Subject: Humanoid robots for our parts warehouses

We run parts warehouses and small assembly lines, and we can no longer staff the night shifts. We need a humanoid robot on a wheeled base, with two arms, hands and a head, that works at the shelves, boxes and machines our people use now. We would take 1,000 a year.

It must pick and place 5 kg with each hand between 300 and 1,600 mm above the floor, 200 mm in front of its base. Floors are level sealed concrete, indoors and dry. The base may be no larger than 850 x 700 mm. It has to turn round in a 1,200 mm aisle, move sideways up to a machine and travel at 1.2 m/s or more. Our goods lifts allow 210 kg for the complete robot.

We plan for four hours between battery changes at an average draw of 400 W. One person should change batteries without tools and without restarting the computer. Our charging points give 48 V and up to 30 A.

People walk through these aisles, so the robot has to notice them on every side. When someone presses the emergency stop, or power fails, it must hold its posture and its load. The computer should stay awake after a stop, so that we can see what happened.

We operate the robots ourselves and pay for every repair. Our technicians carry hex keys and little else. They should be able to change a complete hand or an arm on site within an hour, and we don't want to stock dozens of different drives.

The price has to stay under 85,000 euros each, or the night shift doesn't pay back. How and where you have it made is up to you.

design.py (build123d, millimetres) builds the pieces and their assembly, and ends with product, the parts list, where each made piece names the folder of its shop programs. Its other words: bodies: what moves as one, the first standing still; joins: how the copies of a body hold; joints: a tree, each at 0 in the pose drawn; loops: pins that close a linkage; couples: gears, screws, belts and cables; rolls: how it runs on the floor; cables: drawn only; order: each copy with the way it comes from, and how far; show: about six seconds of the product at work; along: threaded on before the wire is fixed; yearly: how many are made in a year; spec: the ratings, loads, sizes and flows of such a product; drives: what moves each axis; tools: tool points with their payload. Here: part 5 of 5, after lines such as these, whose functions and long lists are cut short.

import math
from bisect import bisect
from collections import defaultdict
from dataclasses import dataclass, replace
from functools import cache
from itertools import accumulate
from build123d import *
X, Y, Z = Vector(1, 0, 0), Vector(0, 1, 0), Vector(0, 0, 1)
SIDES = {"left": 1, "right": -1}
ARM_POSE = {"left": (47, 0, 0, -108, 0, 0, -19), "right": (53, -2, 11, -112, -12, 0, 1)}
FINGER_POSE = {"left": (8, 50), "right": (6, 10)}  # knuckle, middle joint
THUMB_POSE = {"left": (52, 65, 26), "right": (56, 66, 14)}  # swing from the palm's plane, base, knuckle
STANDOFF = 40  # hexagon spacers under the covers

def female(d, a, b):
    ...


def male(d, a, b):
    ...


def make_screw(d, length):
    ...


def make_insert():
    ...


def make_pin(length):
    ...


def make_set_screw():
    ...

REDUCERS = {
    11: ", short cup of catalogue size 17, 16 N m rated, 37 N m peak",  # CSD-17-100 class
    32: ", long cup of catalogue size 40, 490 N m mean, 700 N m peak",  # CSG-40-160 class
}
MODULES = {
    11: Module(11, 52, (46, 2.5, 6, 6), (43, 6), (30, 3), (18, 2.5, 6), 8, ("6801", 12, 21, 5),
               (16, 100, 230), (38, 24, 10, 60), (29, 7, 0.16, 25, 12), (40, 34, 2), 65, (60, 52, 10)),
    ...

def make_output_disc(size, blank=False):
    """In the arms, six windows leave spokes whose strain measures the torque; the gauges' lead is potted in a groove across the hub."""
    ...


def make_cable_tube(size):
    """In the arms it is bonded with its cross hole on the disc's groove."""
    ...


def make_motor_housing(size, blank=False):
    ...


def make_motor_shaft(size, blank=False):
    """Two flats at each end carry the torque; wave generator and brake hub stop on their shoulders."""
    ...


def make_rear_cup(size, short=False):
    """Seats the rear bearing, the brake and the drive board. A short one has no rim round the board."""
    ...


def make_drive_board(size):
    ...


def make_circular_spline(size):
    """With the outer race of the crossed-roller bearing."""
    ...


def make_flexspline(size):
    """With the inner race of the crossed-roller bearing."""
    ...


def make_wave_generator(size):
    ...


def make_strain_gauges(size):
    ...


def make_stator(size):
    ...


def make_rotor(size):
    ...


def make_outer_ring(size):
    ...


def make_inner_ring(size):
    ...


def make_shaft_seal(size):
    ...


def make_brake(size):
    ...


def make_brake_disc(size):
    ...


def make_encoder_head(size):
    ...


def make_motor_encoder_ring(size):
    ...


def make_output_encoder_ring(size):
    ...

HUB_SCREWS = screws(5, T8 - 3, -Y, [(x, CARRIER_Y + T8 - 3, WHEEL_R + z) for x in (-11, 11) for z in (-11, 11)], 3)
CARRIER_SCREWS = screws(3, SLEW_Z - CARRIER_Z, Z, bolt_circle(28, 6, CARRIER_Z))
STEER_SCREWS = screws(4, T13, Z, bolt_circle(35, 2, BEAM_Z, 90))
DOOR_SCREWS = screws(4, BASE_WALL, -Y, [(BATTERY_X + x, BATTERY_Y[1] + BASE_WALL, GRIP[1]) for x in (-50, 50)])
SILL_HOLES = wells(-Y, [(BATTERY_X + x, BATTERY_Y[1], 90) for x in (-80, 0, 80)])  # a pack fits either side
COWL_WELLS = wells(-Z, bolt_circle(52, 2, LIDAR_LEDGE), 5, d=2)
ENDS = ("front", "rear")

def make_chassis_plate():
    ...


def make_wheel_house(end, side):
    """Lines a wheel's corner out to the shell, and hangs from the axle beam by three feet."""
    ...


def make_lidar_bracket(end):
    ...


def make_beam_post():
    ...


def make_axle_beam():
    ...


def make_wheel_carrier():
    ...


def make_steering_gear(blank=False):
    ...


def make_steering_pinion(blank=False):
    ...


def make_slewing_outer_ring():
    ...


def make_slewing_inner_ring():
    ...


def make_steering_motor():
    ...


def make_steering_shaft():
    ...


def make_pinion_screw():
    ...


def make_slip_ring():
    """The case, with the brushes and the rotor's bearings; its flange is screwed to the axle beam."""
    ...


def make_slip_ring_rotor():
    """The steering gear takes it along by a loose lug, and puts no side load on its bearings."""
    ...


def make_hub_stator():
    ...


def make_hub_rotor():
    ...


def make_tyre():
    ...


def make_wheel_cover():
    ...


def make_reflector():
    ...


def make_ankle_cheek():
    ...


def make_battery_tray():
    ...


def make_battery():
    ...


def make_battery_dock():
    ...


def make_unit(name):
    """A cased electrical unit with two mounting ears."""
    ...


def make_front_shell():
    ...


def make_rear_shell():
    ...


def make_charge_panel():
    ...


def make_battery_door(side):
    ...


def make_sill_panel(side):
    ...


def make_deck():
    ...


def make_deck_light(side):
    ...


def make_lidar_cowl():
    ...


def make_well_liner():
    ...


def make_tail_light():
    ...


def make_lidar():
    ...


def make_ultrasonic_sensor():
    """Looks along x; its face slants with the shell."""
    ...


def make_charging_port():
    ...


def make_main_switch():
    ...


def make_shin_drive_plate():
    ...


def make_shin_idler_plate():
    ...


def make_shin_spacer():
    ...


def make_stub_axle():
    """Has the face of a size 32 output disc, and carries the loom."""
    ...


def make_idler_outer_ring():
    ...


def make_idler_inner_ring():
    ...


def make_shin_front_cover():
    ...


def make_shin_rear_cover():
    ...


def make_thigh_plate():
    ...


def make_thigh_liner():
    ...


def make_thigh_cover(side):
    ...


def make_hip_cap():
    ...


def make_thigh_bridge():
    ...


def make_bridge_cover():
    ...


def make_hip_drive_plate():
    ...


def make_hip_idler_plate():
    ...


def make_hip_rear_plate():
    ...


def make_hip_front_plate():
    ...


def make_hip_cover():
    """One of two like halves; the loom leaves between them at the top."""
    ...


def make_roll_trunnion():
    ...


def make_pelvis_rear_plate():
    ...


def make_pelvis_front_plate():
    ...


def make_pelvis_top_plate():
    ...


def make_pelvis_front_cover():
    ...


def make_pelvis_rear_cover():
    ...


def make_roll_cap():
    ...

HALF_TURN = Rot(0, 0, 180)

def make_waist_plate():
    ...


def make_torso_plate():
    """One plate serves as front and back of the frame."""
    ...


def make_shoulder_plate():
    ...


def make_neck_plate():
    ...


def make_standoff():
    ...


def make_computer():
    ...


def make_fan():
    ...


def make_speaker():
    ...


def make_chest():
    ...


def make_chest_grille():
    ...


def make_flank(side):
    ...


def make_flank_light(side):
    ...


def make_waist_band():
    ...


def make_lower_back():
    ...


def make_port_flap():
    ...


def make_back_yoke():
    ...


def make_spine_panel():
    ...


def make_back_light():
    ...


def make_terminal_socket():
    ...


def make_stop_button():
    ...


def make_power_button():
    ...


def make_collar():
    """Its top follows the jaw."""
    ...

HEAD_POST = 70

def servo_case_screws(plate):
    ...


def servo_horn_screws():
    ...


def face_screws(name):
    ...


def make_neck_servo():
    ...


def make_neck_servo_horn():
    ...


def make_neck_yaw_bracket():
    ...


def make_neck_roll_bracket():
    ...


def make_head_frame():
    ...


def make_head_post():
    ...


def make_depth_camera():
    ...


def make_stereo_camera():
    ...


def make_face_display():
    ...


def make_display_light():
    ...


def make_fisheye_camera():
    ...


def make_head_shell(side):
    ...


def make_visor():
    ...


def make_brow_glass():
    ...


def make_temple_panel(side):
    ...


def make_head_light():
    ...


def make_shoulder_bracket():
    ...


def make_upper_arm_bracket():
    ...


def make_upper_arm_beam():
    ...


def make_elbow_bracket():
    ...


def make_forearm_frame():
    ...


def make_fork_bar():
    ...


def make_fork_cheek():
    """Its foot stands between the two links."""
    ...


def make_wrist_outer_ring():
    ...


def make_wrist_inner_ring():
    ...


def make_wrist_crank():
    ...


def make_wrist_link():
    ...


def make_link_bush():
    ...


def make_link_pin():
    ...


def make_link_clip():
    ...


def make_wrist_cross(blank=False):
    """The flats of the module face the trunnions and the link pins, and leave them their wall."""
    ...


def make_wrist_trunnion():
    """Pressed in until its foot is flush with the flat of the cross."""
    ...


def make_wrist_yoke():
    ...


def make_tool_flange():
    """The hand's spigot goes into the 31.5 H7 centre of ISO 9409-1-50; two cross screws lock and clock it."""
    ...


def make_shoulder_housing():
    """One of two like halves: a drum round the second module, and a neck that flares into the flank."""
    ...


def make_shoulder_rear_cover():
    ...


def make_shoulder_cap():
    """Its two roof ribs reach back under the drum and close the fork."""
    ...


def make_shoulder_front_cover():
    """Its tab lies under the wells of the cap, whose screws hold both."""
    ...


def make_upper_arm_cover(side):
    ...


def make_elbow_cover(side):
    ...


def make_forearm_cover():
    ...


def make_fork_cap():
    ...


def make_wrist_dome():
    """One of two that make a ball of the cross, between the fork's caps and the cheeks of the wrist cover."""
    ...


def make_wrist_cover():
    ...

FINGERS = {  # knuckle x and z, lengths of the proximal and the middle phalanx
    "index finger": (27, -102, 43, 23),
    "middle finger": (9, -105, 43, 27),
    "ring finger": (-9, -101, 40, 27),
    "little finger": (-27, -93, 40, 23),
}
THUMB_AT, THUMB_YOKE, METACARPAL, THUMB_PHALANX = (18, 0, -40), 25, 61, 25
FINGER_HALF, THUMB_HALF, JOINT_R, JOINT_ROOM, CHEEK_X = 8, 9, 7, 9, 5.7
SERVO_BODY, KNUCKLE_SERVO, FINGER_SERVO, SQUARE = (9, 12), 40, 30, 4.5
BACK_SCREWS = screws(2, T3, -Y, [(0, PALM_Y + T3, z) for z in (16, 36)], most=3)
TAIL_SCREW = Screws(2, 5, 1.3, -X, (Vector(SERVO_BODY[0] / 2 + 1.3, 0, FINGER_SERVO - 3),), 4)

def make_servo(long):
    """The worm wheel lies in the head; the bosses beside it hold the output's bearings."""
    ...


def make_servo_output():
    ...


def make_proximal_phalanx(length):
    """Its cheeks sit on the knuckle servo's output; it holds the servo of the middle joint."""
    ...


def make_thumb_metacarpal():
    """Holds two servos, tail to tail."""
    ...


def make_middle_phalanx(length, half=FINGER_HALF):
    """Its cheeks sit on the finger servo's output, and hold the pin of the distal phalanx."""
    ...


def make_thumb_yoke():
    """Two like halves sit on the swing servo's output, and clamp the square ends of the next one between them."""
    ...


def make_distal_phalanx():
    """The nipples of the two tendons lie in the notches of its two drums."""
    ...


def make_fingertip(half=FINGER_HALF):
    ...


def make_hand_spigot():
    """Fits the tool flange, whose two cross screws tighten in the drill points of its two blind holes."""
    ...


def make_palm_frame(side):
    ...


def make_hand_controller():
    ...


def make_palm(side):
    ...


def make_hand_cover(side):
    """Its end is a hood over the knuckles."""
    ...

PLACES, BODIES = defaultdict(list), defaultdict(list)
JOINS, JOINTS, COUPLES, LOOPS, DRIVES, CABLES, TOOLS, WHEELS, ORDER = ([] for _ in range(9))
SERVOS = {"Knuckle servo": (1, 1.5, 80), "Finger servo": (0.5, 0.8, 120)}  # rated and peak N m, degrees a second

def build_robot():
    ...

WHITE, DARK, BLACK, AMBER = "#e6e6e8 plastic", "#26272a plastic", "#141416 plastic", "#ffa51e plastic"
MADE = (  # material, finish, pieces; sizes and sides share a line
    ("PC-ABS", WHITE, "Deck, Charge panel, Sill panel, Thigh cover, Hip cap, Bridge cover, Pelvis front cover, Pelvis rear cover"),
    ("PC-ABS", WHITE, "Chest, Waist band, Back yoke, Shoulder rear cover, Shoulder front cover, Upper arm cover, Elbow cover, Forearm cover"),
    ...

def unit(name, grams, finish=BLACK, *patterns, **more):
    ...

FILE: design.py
def bought_pieces():
    hub, slewing = "hub servo motor 48 V 200 W with encoder, brake and 140 x 40 tyre", "crossed-roller bearing RU42 20 x 70 x 12"
    steering, servo = "servo gearmotor 42 mm, 48 V 80 W, 30:1, keyed 10 mm shaft, absolute encoder", "servo actuator 40 mm, 24 V 3 N m, 100:1, absolute encoder"
    knuckle, finger = (f"micro worm servo 24 V {watts} W {rated} N m, self-locking, absolute encoder" for watts, (rated, *_) in zip((5, 4), SERVOS.values()))
    slip_ring = "capsule slip ring 25 mm with flange, 48 V, 3 x 15 A and 8 x 2 A, gold contacts"
    strip = "flexible silicone LED strip 24 V 1 W, amber"
    pieces = {
        "Insert": {"bought": "INSERT M3x4"},
        "Pin 16": unit("grooved pin 2 x 16", 0.4, "steel"),
        "Thread-forming screw": unit("thread-forming screw for plastics 2 x 10", 0.3, "blackened steel", threads=[male(2, Z * 0, Z * -10) | {"pitch": -0.9}]),
        "Set screw": {"bought": "ISO4026 M4x16"},
        "Pinion screw": {"bought": "ISO4026 M3x4"},
        "Link pin": unit("pivot pin 6 x 9.4 with a clip groove, hardened and ground", 2, "steel"),
        "Link clip": {"bought": "DIN6799 4"},
        "Link bush": unit("plain bearing bush 6 x 8 x 3, steel-backed, PTFE-lined", 0.5, "bronze"),
        "Standoff": unit("hexagon spacer M3 x 40, male and female", 9, "brass", threads=[male(3, (0, 0, 0), (0, 0, -6)), female(3, Z * STANDOFF, Z * (STANDOFF - 8))]),
        "Head post": unit("hexagon spacer M3 x 70, female", 6, "aluminium", threads=[female(3, Z * 0, Z * 8), female(3, Z * HEAD_POST, Z * (HEAD_POST - 8))]),
        "Hub stator": unit(hub, 1900, DARK, HUB_SCREWS),
        "Hub rotor": unit(hub, 950, DARK),
        "Tyre": unit(hub, 280, "black rubber"),
        "Slewing outer ring": unit(slewing, 190, "steel"),
        "Slewing inner ring": unit(slewing, 100, "steel", CARRIER_SCREWS),
        "Steering motor": unit(steering, 620, BLACK, STEER_SCREWS),
        "Steering shaft": unit(steering, 34, "steel"),
        "Slip ring": unit(slip_ring, 45, BLACK),
        "Slip ring rotor": unit(slip_ring, 25, BLACK),
        "Idler outer ring": unit("ball bearing 6906-2RS 30 x 47 x 9", 27, "steel"),
        "Idler inner ring": unit("ball bearing 6906-2RS 30 x 47 x 9", 22, "steel"),
        "Wrist outer ring": unit("flanged ball bearing F688-2RS 8 x 16 x 5", 2.6, "steel"),
        "Wrist inner ring": unit("flanged ball bearing F688-2RS 8 x 16 x 5", 1.8, "steel"),
        "Battery": unit("lithium battery pack 48 V 25 Ah, 65 cells 21700, with protection and thermistor", 7500, DARK, DOOR_SCREWS, SILL_HOLES),
        "Battery dock": unit("two-pole blind-mate battery socket 60 A with an 80 N spring clip", 60),
        "Power unit": unit("power distribution unit 48 V 60 A with main fuse, 20 A and 30 A branch fuses, hot-swap isolation, precharge and brake chopper", 1100, "aluminium"),
        "Contactor": unit("safety contactor 48 V 100 A, 24 V coil", 350),
        "Converter": unit("DC-DC converter 48 V to 24 V 400 W", 260, "aluminium"),
        "Wheel driver": unit("four-axis servo driver 48 V 15 A", 520, "aluminium"),
        "Base controller": unit("motion controller 24 V 15 W with two-channel safety relay", 420, "aluminium"),
        "Lidar": unit("360 degree lidar 24 V 7 W", 265, "#1b2026 plastic", COWL_WELLS),
        "Ultrasonic sensor": unit("ultrasonic range sensor 24 V", 18, DARK),
        "Charging port": unit("charging contact block 48 V 30 A", 140),
        "Main switch": unit("main switch 19 mm, latching, 48 V, with panel clip", 20, DARK),
        "Stop button": unit("emergency stop button 22 mm, two channels, 24 V, with panel clip", 45, "#d2283c plastic"),
        "Power button": unit("push button 16 mm, 24 V, with panel clip", 12, AMBER),
        "Computer": unit("computer Jetson T5000 24 V 130 W with heat sink and fan", 1100, DARK),
        "Fan": unit("fan 50 x 15, 24 V 3 W", 30),
        "Speaker": unit("speaker 8 W 4 ohm", 60),
        "Terminal socket": unit("magnetic docking socket 24 V", 50, DARK),
        "Back light": unit("LED ring light 24 V 2 W, amber", 35, AMBER),
        "Display light": unit("LED ring light 24 V 1 W, white", 6, "#cfeaff plastic"),
        "Neck servo": unit(servo, 170, BLACK, servo_case_screws(8)),
        "Neck servo horn": unit(servo, 20, "steel", servo_horn_screws()),
        "Depth camera": unit("RGB-D camera 5 V 3 W with microphone array", 75, DARK, face_screws("Depth camera")),
        "Stereo camera": unit("stereo camera 5 V 2 W", 15, BLACK, face_screws("Stereo camera")),
        "Face display": unit("round display 2 inch, 5 V 1 W", 45, "#10202c plastic", face_screws("Face display")),
        "Fisheye camera": unit("fisheye camera 5 V 1 W", 8),
        "Knuckle servo": unit(knuckle, 19, BLACK, BACK_SCREWS),
        "Knuckle servo output": unit(knuckle, 5, "blackened steel"),
        "Finger servo": unit(finger, 13, BLACK, TAIL_SCREW, TAIL_SCREW.moved(HALF_TURN)),
        "Finger servo output": unit(finger, 5, "blackened steel"),
        "Thumb tip": unit("three-axis tactile thumb tip sensor", 6, BLACK),
        "Fingertip": unit("three-axis tactile fingertip sensor", 5, BLACK),
        "Hand controller": unit("servo hub with CAN and its terminator, 24 V 2.5 A", 5, "green plastic"),
    }
    for name in ("Tail light", "Head light", *(f"{part} light {side}" for part in ("Deck", "Flank") for side in SIDES)):
        pieces[name] = unit(strip, 5, AMBER)
    for size, m in MODULES.items():
        (length, ratio, grams), (d, bore, stack, watts) = m.reducer, m.motor
        # Reducers, motors and brakes are built to the module's order; their sizes are near a catalogue's
        reducer = f"strain wave reducer, flexspline {m.cup_d}, {ratio}:1, sealed, with crossed-roller bearing" + REDUCERS.get(size, "")
        motor, encoder = f"frameless motor {d} x {stack}, {m.volts} V {watts} W", f"dual absolute magnetic encoder, {m.shaft} bore"
        case, cup, wave = (round(share * grams) for share in ((0.71, 0.17, 0.12) if m.snout else (0.58, 0.27, 0.15)))
        brake, brake_grams = f"spring-applied brake {m.volts} V {m.brake[2]} N m", m.brake[0] ** 2 * m.brake[1] / 260
        pieces |= {
            f"Circular spline {size}": unit(reducer, case, "steel"),
            f"Flexspline {size}": unit(reducer, cup, "steel", m.disc_screws()),
            f"Wave generator {size}": unit(reducer, wave, "steel"),
            f"Stator {size}": unit(motor, round((d * d - bore * bore) * stack / 190), "copper"),
            f"Rotor {size}": unit(motor, round((bore * bore - (m.shaft + 3) ** 2) * stack / 190), "blackened steel"),
            f"Strain gauges {size}": unit("strain gauge bridge on foil, 350 ohm", 0.1, AMBER),
            f"Outer ring {size}": {"bought": f"BEARING {m.bearing[0]}"},
            f"Inner ring {size}": {"bought": f"BEARING {m.bearing[0]}"},
            f"Shaft seal {size}": unit(f"shaft seal {m.shaft} x {m.bearing[2] - 3} x 3", 1, "black rubber", material="rubber NBR"),
            f"Brake {size}": unit(brake, round(0.8 * brake_grams), "blackened steel"),
            f"Brake disc {size}": unit(brake, round(0.2 * brake_grams), "steel"),
            f"Encoder head {size}": unit(encoder, round(m.shaft / 6), "green plastic"),
            f"Motor encoder ring {size}": unit(encoder, round(m.shaft / 7), "steel"),
            f"Output encoder ring {size}": unit(encoder, round(m.shaft / 6), "steel"),
        }
    return pieces


def piece_list():
    bought, pieces = bought_pieces(), {}
    made = {name: {"material": material, "finish": finish} for material, finish, names in MADE for name in names.split(", ")}
    for name in PLACES:
        if name.startswith("Screw"):
            pieces[name] = {"bought": name.replace("Screw", "ISO4762")}
        elif name in bought:
            pieces[name] = bought[name]
        else:
            pieces[name] = {"folder": name.lower().replace(" ", "_"), **(made.get(name) or made[name.rpartition(" ")[0]])}
    return pieces


def copies(name, piece):
    return [place * piece for place in PLACES[name]]


GRIPS = {"open": ((2, 4), (36, 45, 4)), "closed": ((34, 34), (90, 44, 30))}  # fingers, thumb


def stance(seconds, leg=(0, 0, 0), waist=(0, 0), neck=(0, 0, 0), arms=None, grip=None, steer=0):
    """A move of the show."""
    move = dict(zip(("ankle", "knee", "hip", "waist roll", "waist yaw", "neck yaw", "neck roll", "neck pitch"), (*leg, *waist, *neck)))
    for side in SIDES:
        drawn = ARM_POSE[side]
        move |= {f"{side} arm {k}": to - at for k, (to, at) in enumerate(zip(arms or drawn, drawn), 1)}
        fingers, thumb = GRIPS.get(grip) or (FINGER_POSE[side], THUMB_POSE[side])
        for joint, to, at in zip(("knuckle", "middle joint"), fingers, FINGER_POSE[side]):
            move |= {f"{side} {finger} {joint}": to - at for finger in FINGERS}
        move |= {f"{side} thumb {joint}": to - at for joint, to, at in zip(("swing", "base", "knuckle"), thumb, THUMB_POSE[side])}
        move |= {f"{end} {side} steer": steer for end in ENDS}
    return {"move": {"roll": 300, **move}, "seconds": seconds}


build_robot()

if __name__ == "__main__":
    assembly = Compound(children=[
        *copies("Chassis plate", make_chassis_plate()),  # Chassis plate
        *copies("Wheel house front left", make_wheel_house("front", "left")),  # Wheel house front left
        *copies("Wheel house front right", make_wheel_house("front", "right")),  # Wheel house front right
        *copies("Wheel house rear left", make_wheel_house("rear", "left")),  # Wheel house rear left
        *copies("Wheel house rear right", make_wheel_house("rear", "right")),  # Wheel house rear right
        *copies("Power unit", make_unit("Power unit")),  # Power unit
        *copies("Contactor", make_unit("Contactor")),  # Contactor
        *copies("Converter", make_unit("Converter")),  # Converter
        *copies("Wheel driver", make_unit("Wheel driver")),  # Wheel driver
        *copies("Base controller", make_unit("Base controller")),  # Base controller
        *copies("Battery tray", make_battery_tray()),  # Battery tray
        *copies("Battery dock", make_battery_dock()),  # Battery dock
        *copies("Beam post", make_beam_post()),  # Beam post
        *copies("Axle beam", make_axle_beam()),  # Axle beam
        *copies("Slewing outer ring", make_slewing_outer_ring()),  # Slewing outer ring
        *copies("Slewing inner ring", make_slewing_inner_ring()),  # Slewing inner ring
        *copies("Steering motor", make_steering_motor()),  # Steering motor
        *copies("Steering shaft", make_steering_shaft()),  # Steering shaft
        *copies("Steering pinion", make_steering_pinion()),  # Steering pinion
        *copies("Pinion screw", make_pinion_screw()),  # Pinion screw
        *copies("Steering gear", make_steering_gear()),  # Steering gear
        *copies("Wheel carrier", make_wheel_carrier()),  # Wheel carrier
        *copies("Hub stator", make_hub_stator()),  # Hub stator
        *copies("Hub rotor", make_hub_rotor()),  # Hub rotor
        *copies("Tyre", make_tyre()),  # Tyre
        *copies("Slip ring", make_slip_ring()),  # Slip ring
        *copies("Slip ring rotor", make_slip_ring_rotor()),  # Slip ring rotor
        *copies("Wheel cover", make_wheel_cover()),  # Wheel cover
        *copies("Reflector", make_reflector()),  # Reflector
        *copies("Well liner", make_well_liner()),  # Well liner
        *copies("Front shell", make_front_shell()),  # Front shell
        *copies("Ultrasonic sensor", make_ultrasonic_sensor()),  # Ultrasonic sensor
        *copies("Rear shell", make_rear_shell()),  # Rear shell
        *copies("Tail light", make_tail_light()),  # Tail light
        *copies("Main switch", make_main_switch()),  # Main switch
        *copies("Charge panel", make_charge_panel()),  # Charge panel
        *copies("Charging port", make_charging_port()),  # Charging port
        *copies("Deck", make_deck()),  # Deck
        *copies("Lidar", make_lidar()),  # Lidar
        *copies("Lidar bracket front", make_lidar_bracket("front")),  # Lidar bracket front
        *copies("Lidar bracket rear", make_lidar_bracket("rear")),  # Lidar bracket rear
        *copies("Deck light left", make_deck_light("left")),  # Deck light left
        *copies("Deck light right", make_deck_light("right")),  # Deck light right
        *copies("Lidar cowl", make_lidar_cowl()),  # Lidar cowl
        *copies("Battery", make_battery()),  # Battery
        *copies("Battery door left", make_battery_door("left")),  # Battery door left
        *copies("Sill panel left", make_sill_panel("left")),  # Sill panel left
        *copies("Battery door right", make_battery_door("right")),  # Battery door right
        *copies("Sill panel right", make_sill_panel("right")),  # Sill panel right
        *copies("Shin drive plate", make_shin_drive_plate()),  # Shin drive plate
        *copies("Motor housing 32", make_motor_housing(32)),  # Motor housing 32
        *copies("Outer ring 25", make_outer_ring(25)),  # Outer ring 25
        *copies("Inner ring 25", make_inner_ring(25)),  # Inner ring 25
        *copies("Stator 32", make_stator(32)),  # Stator 32
        *copies("Motor shaft 32", make_motor_shaft(32)),  # Motor shaft 32
        *copies("Rotor 32", make_rotor(32)),  # Rotor 32
        *copies("Shaft seal 25", make_shaft_seal(25)),  # Shaft seal 25
        *copies("Rear cup 32", make_rear_cup(32)),  # Rear cup 32
        *copies("Brake 25", make_brake(25)),  # Brake 25
        *copies("Brake disc 25", make_brake_disc(25)),  # Brake disc 25
        *copies("Brake 32", make_brake(32)),  # Brake 32
        *copies("Brake disc 32", make_brake_disc(32)),  # Brake disc 32
        *copies("Encoder head 32", make_encoder_head(32)),  # Encoder head 32
        *copies("Circular spline 32", make_circular_spline(32)),  # Circular spline 32
        *copies("Flexspline 32", make_flexspline(32)),  # Flexspline 32
        *copies("Wave generator 32", make_wave_generator(32)),  # Wave generator 32
        *copies("Output disc 32", make_output_disc(32)),  # Output disc 32
        *copies("Cable tube 32", make_cable_tube(32)),  # Cable tube 32
        *copies("Encoder head 25", make_encoder_head(25)),  # Encoder head 25
        *copies("Motor encoder ring 25", make_motor_encoder_ring(25)),  # Motor encoder ring 25
        *copies("Output encoder ring 25", make_output_encoder_ring(25)),  # Output encoder ring 25
        *copies("Drive board 25", make_drive_board(25)),  # Drive board 25
        *copies("Shin spacer", make_shin_spacer()),  # Shin spacer
        *copies("Shin idler plate", make_shin_idler_plate()),  # Shin idler plate
        *copies("Idler outer ring", make_idler_outer_ring()),  # Idler outer ring
        *copies("Idler inner ring", make_idler_inner_ring()),  # Idler inner ring
        *copies("Stub axle", make_stub_axle()),  # Stub axle
        *copies("Shin front cover", make_shin_front_cover()),  # Shin front cover
        *copies("Shin rear cover", make_shin_rear_cover()),  # Shin rear cover
        *copies("Ankle cheek", make_ankle_cheek()),  # Ankle cheek
        *copies("Thigh liner", make_thigh_liner()),  # Thigh liner
        *copies("Thigh plate", make_thigh_plate()),  # Thigh plate
        *copies("Thigh bridge", make_thigh_bridge()),  # Thigh bridge
        *copies("Bridge cover", make_bridge_cover()),  # Bridge cover
        *copies("Pelvis rear plate", make_pelvis_rear_plate()),  # Pelvis rear plate
        *copies("Motor housing 25", make_motor_housing(25)),  # Motor housing 25
        *copies("Stator 25", make_stator(25)),  # Stator 25
        *copies("Motor shaft 25", make_motor_shaft(25)),  # Motor shaft 25
        *copies("Rotor 25", make_rotor(25)),  # Rotor 25
        *copies("Rear cup 25", make_rear_cup(25)),  # Rear cup 25
        *copies("Circular spline 25", make_circular_spline(25)),  # Circular spline 25
        *copies("Flexspline 25", make_flexspline(25)),  # Flexspline 25
        *copies("Wave generator 25", make_wave_generator(25)),  # Wave generator 25
        *copies("Output disc 25", make_output_disc(25)),  # Output disc 25
        *copies("Cable tube 25", make_cable_tube(25)),  # Cable tube 25
        *copies("Hip rear plate", make_hip_rear_plate()),  # Hip rear plate
        *copies("Hip drive plate", make_hip_drive_plate()),  # Hip drive plate
        *copies("Hip front plate", make_hip_front_plate()),  # Hip front plate
        *copies("Roll trunnion", make_roll_trunnion()),  # Roll trunnion
        *copies("Hip idler plate", make_hip_idler_plate()),  # Hip idler plate
        *copies("Hip cover", make_hip_cover()),  # Hip cover
        *copies("Pelvis front plate", make_pelvis_front_plate()),  # Pelvis front plate
        *copies("Waist plate", make_waist_plate()),  # Waist plate
        *copies("Pelvis top plate", make_pelvis_top_plate()),  # Pelvis top plate
        *copies("Pelvis front cover", make_pelvis_front_cover()),  # Pelvis front cover
        *copies("Insert", make_insert()),  # Insert
        *copies("Pelvis rear cover", make_pelvis_rear_cover()),  # Pelvis rear cover
        *copies("Roll cap", make_roll_cap()),  # Roll cap
        *copies("Thigh cover left", make_thigh_cover("left")),  # Thigh cover left
        *copies("Hip cap", make_hip_cap()),  # Hip cap
        *copies("Thigh cover right", make_thigh_cover("right")),  # Thigh cover right
        *copies("Torso plate", make_torso_plate()),  # Torso plate
        *copies("Shoulder plate", make_shoulder_plate()),  # Shoulder plate
        *copies("Motor housing 20", make_motor_housing(20)),  # Motor housing 20
        *copies("Outer ring 17", make_outer_ring(17)),  # Outer ring 17
        *copies("Inner ring 17", make_inner_ring(17)),  # Inner ring 17
        *copies("Stator 20", make_stator(20)),  # Stator 20
        *copies("Motor shaft 20", make_motor_shaft(20)),  # Motor shaft 20
        *copies("Rotor 20", make_rotor(20)),  # Rotor 20
        *copies("Shaft seal 17", make_shaft_seal(17)),  # Shaft seal 17
        *copies("Short cup 20", make_rear_cup(20, short=True)),  # Short cup 20
        *copies("Brake 17", make_brake(17)),  # Brake 17
        *copies("Brake disc 17", make_brake_disc(17)),  # Brake disc 17
        *copies("Circular spline 20", make_circular_spline(20)),  # Circular spline 20
        *copies("Flexspline 20", make_flexspline(20)),  # Flexspline 20
        *copies("Wave generator 20", make_wave_generator(20)),  # Wave generator 20
        *copies("Output disc 20", make_output_disc(20)),  # Output disc 20
        *copies("Cable tube 20", make_cable_tube(20)),  # Cable tube 20
        *copies("Strain gauges 20", make_strain_gauges(20)),  # Strain gauges 20
        *copies("Encoder head 17", make_encoder_head(17)),  # Encoder head 17
        *copies("Motor encoder ring 17", make_motor_encoder_ring(17)),  # Motor encoder ring 17
        *copies("Output encoder ring 17", make_output_encoder_ring(17)),  # Output encoder ring 17
        *copies("Drive board 17", make_drive_board(17)),  # Drive board 17
        *copies("Neck plate", make_neck_plate()),  # Neck plate
        *copies("Neck servo", make_neck_servo()),  # Neck servo
        *copies("Neck servo horn", make_neck_servo_horn()),  # Neck servo horn
        *copies("Neck yaw bracket", make_neck_yaw_bracket()),  # Neck yaw bracket
        *copies("Neck roll bracket", make_neck_roll_bracket()),  # Neck roll bracket
        *copies("Computer", make_computer()),  # Computer
        *copies("Fan", make_fan()),  # Fan
        *copies("Speaker", make_speaker()),  # Speaker
        *copies("Standoff", make_standoff()),  # Standoff
        *copies("Flank left", make_flank("left")),  # Flank left
        *copies("Flank light left", make_flank_light("left")),  # Flank light left
        *copies("Flank right", make_flank("right")),  # Flank right
        *copies("Flank light right", make_flank_light("right")),  # Flank light right
        *copies("Waist band", make_waist_band()),  # Waist band
        *copies("Chest", make_chest()),  # Chest
        *copies("Lower back", make_lower_back()),  # Lower back
        *copies("Back yoke", make_back_yoke()),  # Back yoke
        *copies("Spine panel", make_spine_panel()),  # Spine panel
        *copies("Chest grille", make_chest_grille()),  # Chest grille
        *copies("Port flap", make_port_flap()),  # Port flap
        *copies("Back light", make_back_light()),  # Back light
        *copies("Terminal socket", make_terminal_socket()),  # Terminal socket
        *copies("Stop button", make_stop_button()),  # Stop button
        *copies("Power button", make_power_button()),  # Power button
        *copies("Collar", make_collar()),  # Collar
        *copies("Head frame", make_head_frame()),  # Head frame
        *copies("Depth camera", make_depth_camera()),  # Depth camera
        *copies("Face display", make_face_display()),  # Face display
        *copies("Stereo camera", make_stereo_camera()),  # Stereo camera
        *copies("Head post", make_head_post()),  # Head post
        *copies("Head shell left", make_head_shell("left")),  # Head shell left
        *copies("Temple panel left", make_temple_panel("left")),  # Temple panel left
        *copies("Fisheye camera", make_fisheye_camera()),  # Fisheye camera
        *copies("Head shell right", make_head_shell("right")),  # Head shell right
        *copies("Temple panel right", make_temple_panel("right")),  # Temple panel right
        *copies("Head light", make_head_light()),  # Head light
        *copies("Visor", make_visor()),  # Visor
        *copies("Brow glass", make_brow_glass()),  # Brow glass
        *copies("Display light", make_display_light()),  # Display light
        *copies("Shoulder bracket", make_shoulder_bracket()),  # Shoulder bracket
        *copies("Shoulder housing", make_shoulder_housing()),  # Shoulder housing
        *copies("Motor housing 17", make_motor_housing(17)),  # Motor housing 17
        *copies("Stator 17", make_stator(17)),  # Stator 17
        *copies("Motor shaft 17", make_motor_shaft(17)),  # Motor shaft 17
        *copies("Rotor 17", make_rotor(17)),  # Rotor 17
        *copies("Rear cup 17", make_rear_cup(17)),  # Rear cup 17
        *copies("Short cup 17", make_rear_cup(17, short=True)),  # Short cup 17
        *copies("Circular spline 17", make_circular_spline(17)),  # Circular spline 17
        *copies("Flexspline 17", make_flexspline(17)),  # Flexspline 17
        *copies("Wave generator 17", make_wave_generator(17)),  # Wave generator 17
        *copies("Output disc 17", make_output_disc(17)),  # Output disc 17
        *copies("Cable tube 17", make_cable_tube(17)),  # Cable tube 17
        *copies("Strain gauges 17", make_strain_gauges(17)),  # Strain gauges 17
        *copies("Upper arm bracket", make_upper_arm_bracket()),  # Upper arm bracket
        *copies("Upper arm beam", make_upper_arm_beam()),  # Upper arm beam
        *copies("Upper arm cover left", make_upper_arm_cover("left")),  # Upper arm cover left
        *copies("Upper arm cover right", make_upper_arm_cover("right")),  # Upper arm cover right
        *copies("Motor housing 11", make_motor_housing(11)),  # Motor housing 11
        *copies("Outer ring 11", make_outer_ring(11)),  # Outer ring 11
        *copies("Inner ring 11", make_inner_ring(11)),  # Inner ring 11
        *copies("Stator 11", make_stator(11)),  # Stator 11
        *copies("Motor shaft 11", make_motor_shaft(11)),  # Motor shaft 11
        *copies("Rotor 11", make_rotor(11)),  # Rotor 11
        *copies("Shaft seal 11", make_shaft_seal(11)),  # Shaft seal 11
        *copies("Rear cup 11", make_rear_cup(11)),  # Rear cup 11
        *copies("Short cup 11", make_rear_cup(11, short=True)),  # Short cup 11
        *copies("Brake 11", make_brake(11)),  # Brake 11
        *copies("Brake disc 11", make_brake_disc(11)),  # Brake disc 11
        *copies("Circular spline 11", make_circular_spline(11)),  # Circular spline 11
        *copies("Flexspline 11", make_flexspline(11)),  # Flexspline 11
        *copies("Wave generator 11", make_wave_generator(11)),  # Wave generator 11
        *copies("Output disc 11", make_output_disc(11)),  # Output disc 11
        *copies("Cable tube 11", make_cable_tube(11)),  # Cable tube 11
        *copies("Strain gauges 11", make_strain_gauges(11)),  # Strain gauges 11
        *copies("Encoder head 11", make_encoder_head(11)),  # Encoder head 11
        *copies("Motor encoder ring 11", make_motor_encoder_ring(11)),  # Motor encoder ring 11
        *copies("Output encoder ring 11", make_output_encoder_ring(11)),  # Output encoder ring 11
        *copies("Drive board 11", make_drive_board(11)),  # Drive board 11
        *copies("Elbow bracket", make_elbow_bracket()),  # Elbow bracket
        *copies("Forearm frame", make_forearm_frame()),  # Forearm frame
        *copies("Wrist crank", make_wrist_crank()),  # Wrist crank
        *copies("Wrist cross", make_wrist_cross()),  # Wrist cross
        *copies("Wrist trunnion", make_wrist_trunnion()),  # Wrist trunnion
        *copies("Wrist yoke", make_wrist_yoke()),  # Wrist yoke
        *copies("Tool flange", make_tool_flange()),  # Tool flange
        *copies("Wrist link", make_wrist_link()),  # Wrist link
        *copies("Link bush", make_link_bush()),  # Link bush
        *copies("Link pin", make_link_pin()),  # Link pin
        *copies("Link clip", make_link_clip()),  # Link clip
        *copies("Fork cheek", make_fork_cheek()),  # Fork cheek
        *copies("Wrist outer ring", make_wrist_outer_ring()),  # Wrist outer ring
        *copies("Wrist inner ring", make_wrist_inner_ring()),  # Wrist inner ring
        *copies("Fork bar", make_fork_bar()),  # Fork bar
        *copies("Forearm cover", make_forearm_cover()),  # Forearm cover
        *copies("Fork cap", make_fork_cap()),  # Fork cap
        *copies("Wrist dome", make_wrist_dome()),  # Wrist dome
        *copies("Wrist cover", make_wrist_cover()),  # Wrist cover
        *copies("Elbow cover left", make_elbow_cover("left")),  # Elbow cover left
        *copies("Elbow cover right", make_elbow_cover("right")),  # Elbow cover right
        *copies("Shoulder rear cover", make_shoulder_rear_cover()),  # Shoulder rear cover
        *copies("Shoulder front cover", make_shoulder_front_cover()),  # Shoulder front cover
        *copies("Shoulder cap", make_shoulder_cap()),  # Shoulder cap
        *copies("Palm frame left", make_palm_frame("left")),  # Palm frame left
        *copies("Palm frame right", make_palm_frame("right")),  # Palm frame right
        *copies("Hand spigot", make_hand_spigot()),  # Hand spigot
        *copies("Knuckle servo", make_servo(KNUCKLE_SERVO)),  # Knuckle servo
        *copies("Knuckle servo output", make_servo_output()),  # Knuckle servo output
        *copies("Finger servo", make_servo(FINGER_SERVO)),  # Finger servo
        *copies("Finger servo output", make_servo_output()),  # Finger servo output
        *copies("Proximal phalanx 40", make_proximal_phalanx(40)),  # Proximal phalanx 40
        *copies("Proximal phalanx 43", make_proximal_phalanx(43)),  # Proximal phalanx 43
        *copies("Middle phalanx 23", make_middle_phalanx(23)),  # Middle phalanx 23
        *copies("Middle phalanx 27", make_middle_phalanx(27)),  # Middle phalanx 27
        *copies("Distal phalanx", make_distal_phalanx()),  # Distal phalanx
        *copies("Thumb yoke", make_thumb_yoke()),  # Thumb yoke
        *copies("Thumb metacarpal", make_thumb_metacarpal()),  # Thumb metacarpal
        *copies("Thumb phalanx", make_middle_phalanx(THUMB_PHALANX, THUMB_HALF)),  # Thumb phalanx
        *copies("Thumb tip", make_fingertip(THUMB_HALF)),  # Thumb tip
        *copies("Thread-forming screw", make_screw(2, 10)),  # Thread-forming screw
        *copies("Palm left", make_palm("left")),  # Palm left
        *copies("Fingertip", make_fingertip()),  # Fingertip
        *copies("Pin 16", make_pin(16)),  # Pin 16
        *copies("Hand controller", make_hand_controller()),  # Hand controller
        *copies("Hand cover left", make_hand_cover("left")),  # Hand cover left
        *copies("Set screw", make_set_screw()),  # Set screw
        *copies("Palm right", make_palm("right")),  # Palm right
        *copies("Hand cover right", make_hand_cover("right")),  # Hand cover right
        *copies("Screw M2x5", make_screw(2, 5)),  # Screw M2x5
        *copies("Screw M2x6", make_screw(2, 6)),  # Screw M2x6
        *copies("Screw M2x10", make_screw(2, 10)),  # Screw M2x10
        *copies("Screw M2x12", make_screw(2, 12)),  # Screw M2x12
        *copies("Screw M2.5x8", make_screw(2.5, 8)),  # Screw M2.5x8
        *copies("Screw M2.5x22", make_screw(2.5, 22)),  # Screw M2.5x22
        *copies("Screw M2.5x35", make_screw(2.5, 35)),  # Screw M2.5x35
        *copies("Screw M3x6", make_screw(3, 6)),  # Screw M3x6
        *copies("Screw M3x8", make_screw(3, 8)),  # Screw M3x8
        *copies("Screw M3x10", make_screw(3, 10)),  # Screw M3x10
        *copies("Screw M3x12", make_screw(3, 12)),  # Screw M3x12
        *copies("Screw M3x14", make_screw(3, 14)),  # Screw M3x14
        *copies("Screw M3x18", make_screw(3, 18)),  # Screw M3x18
        *copies("Screw M3x20", make_screw(3, 20)),  # Screw M3x20
        *copies("Screw M3x25", make_screw(3, 25)),  # Screw M3x25
        *copies("Screw M3x30", make_screw(3, 30)),  # Screw M3x30

        *copies("Screw M3x35", make_screw(3, 35)),  # Screw M3x35
        *copies("Screw M3x40", make_screw(3, 40)),  # Screw M3x40
        *copies("Screw M4x8", make_screw(4, 8)),  # Screw M4x8
        *copies("Screw M4x10", make_screw(4, 10)),  # Screw M4x10
        *copies("Screw M4x12", make_screw(4, 12)),  # Screw M4x12
        *copies("Screw M4x14", make_screw(4, 14)),  # Screw M4x14
        *copies("Screw M4x18", make_screw(4, 18)),  # Screw M4x18
        *copies("Screw M4x20", make_screw(4, 20)),  # Screw M4x20
        *copies("Screw M4x22", make_screw(4, 22)),  # Screw M4x22
        *copies("Screw M4x45", make_screw(4, 45)),  # Screw M4x45
        *copies("Screw M4x60", make_screw(4, 60)),  # Screw M4x60
        *copies("Screw M5x14", make_screw(5, 14)),  # Screw M5x14
        *copies("Screw M5x18", make_screw(5, 18)),  # Screw M5x18
        *copies("Screw M5x45", make_screw(5, 45)),  # Screw M5x45
        *copies("Screw M5x50", make_screw(5, 50)),  # Screw M5x50
        *copies("Screw M6x16", make_screw(6, 16)),  # Screw M6x16
        *copies("Screw M6x18", make_screw(6, 18)),  # Screw M6x18
        *copies("Screw M8x14", make_screw(8, 14)),  # Screw M8x14
        *copies("Screw M8x20", make_screw(8, 20)),  # Screw M8x20
        *copies("Screw M8x22", make_screw(8, 22)),  # Screw M8x22
        *copies("Screw M8x25", make_screw(8, 25)),  # Screw M8x25
        *copies("Screw M8x35", make_screw(8, 35)),  # Screw M8x35
    ])

product = {
    "name": "Wheeled humanoid robot",
    "yearly": 1000,
    "pieces": piece_list(),
    "bodies": dict(BODIES),
    # Screws in metal have thread locker; those of the joint modules are class 12.9.
    "joins": JOINS,
    # Each range holds for its axis alone. The controller keeps links apart and the centre of mass over the wheels;
    # toward the end of a nod or a roll the jaw dents the soft collar.
    "joints": JOINTS,
    "loops": LOOPS,
    "couples": COUPLES,
    "drives": DRIVES,
    "tools": TOOLS,
    "rolls": {"along": [1, 0, 0], "wheels": WHEELS},
    # 48 V, 60 A: two batteries, through their docks and the fused power unit; the charging port feeds the same unit.
    # 48 V drives, 60 A: through two contactors in series and back into the power unit, to its brake chopper and two branch fuses,
    #   30 A for the wheel drivers and 20 A for the body. Its loom, 15 A and 30 A peak, runs from board to board: ankle, knee, hip,
    #   waist roll and waist yaw (boards of 13 A, 23 A peak), then into each arm (6 A, 10 A peak at axes 1 to 4).
    #   A converter in the chest makes 24 V, 16 A of it, which two more cores of each arm's loom carry to axes 5 to 7 (2.5 A,
    #   4.5 A peak) and the hand's servo hub. Each board drives its motor and brake and reads both encoders and, in the arms,
    #   the torque bridge. One bus from the hub reaches a hand's eleven servos (50 W in all), each with its driver and encoder;
    #   each tip sensor hangs on the last servo of its digit. Two 15 A drivers serve the hub and steering motors.
    #   A slip ring on each steering axis passes the hub motor's three phases (15 A), its brake, its encoder and the shield (2 A).
    # CAN: from the computer into the body's loom at the waist, and with it to every board; each hand's hub ends it with 120 ohm.
    # 24 V, 16 A: from the converter, ahead of the contactors, to the base controller (lidars, sonars, lights, contactor coils) and
    #   by the signal loom to the computer (fan, speaker, lights, power button, neck servos; 5 V to cameras and display).
    # The two stop buttons, in series, have a cable of their own to the base controller's safety relay, which drops both contactors;
    #   the brakes then close.
    "cables": CABLES,
    "order": ORDER,
    "show": [
        stance(1, arms=(10, 16, 0, -90, 0, 0, 0), grip="open"),
        stance(1.4, leg=(-16, 42, -10), neck=(0, 0, 10), arms=(-30, 14, 0, -55, 0, 0, 15), grip="open"),
        stance(0.8, leg=(-16, 42, -10), neck=(0, 0, 10), arms=(-30, 8, -14, -55, 0, 12, 15), grip="closed"),
        stance(1.8, leg=(24, -52, 28), waist=(6, 50), neck=(25, 5, 0), arms=(-55, 15, -14, -60, 40, 12, -20), grip="closed"),
        stance(0.8, leg=(24, -52, 28), waist=(6, 50), neck=(25, 5, 0), arms=(-55, 24, 0, -60, 40, 0, -20), grip="open", steer=90),
        stance(1.2, arms=(10, 20, 10, -90, 0, 0, 0)),
        stance(0.5),
    ],
    "spec": {"grams": 187000, "volts": 48, "watts": 400, "run_hours": 4},
}
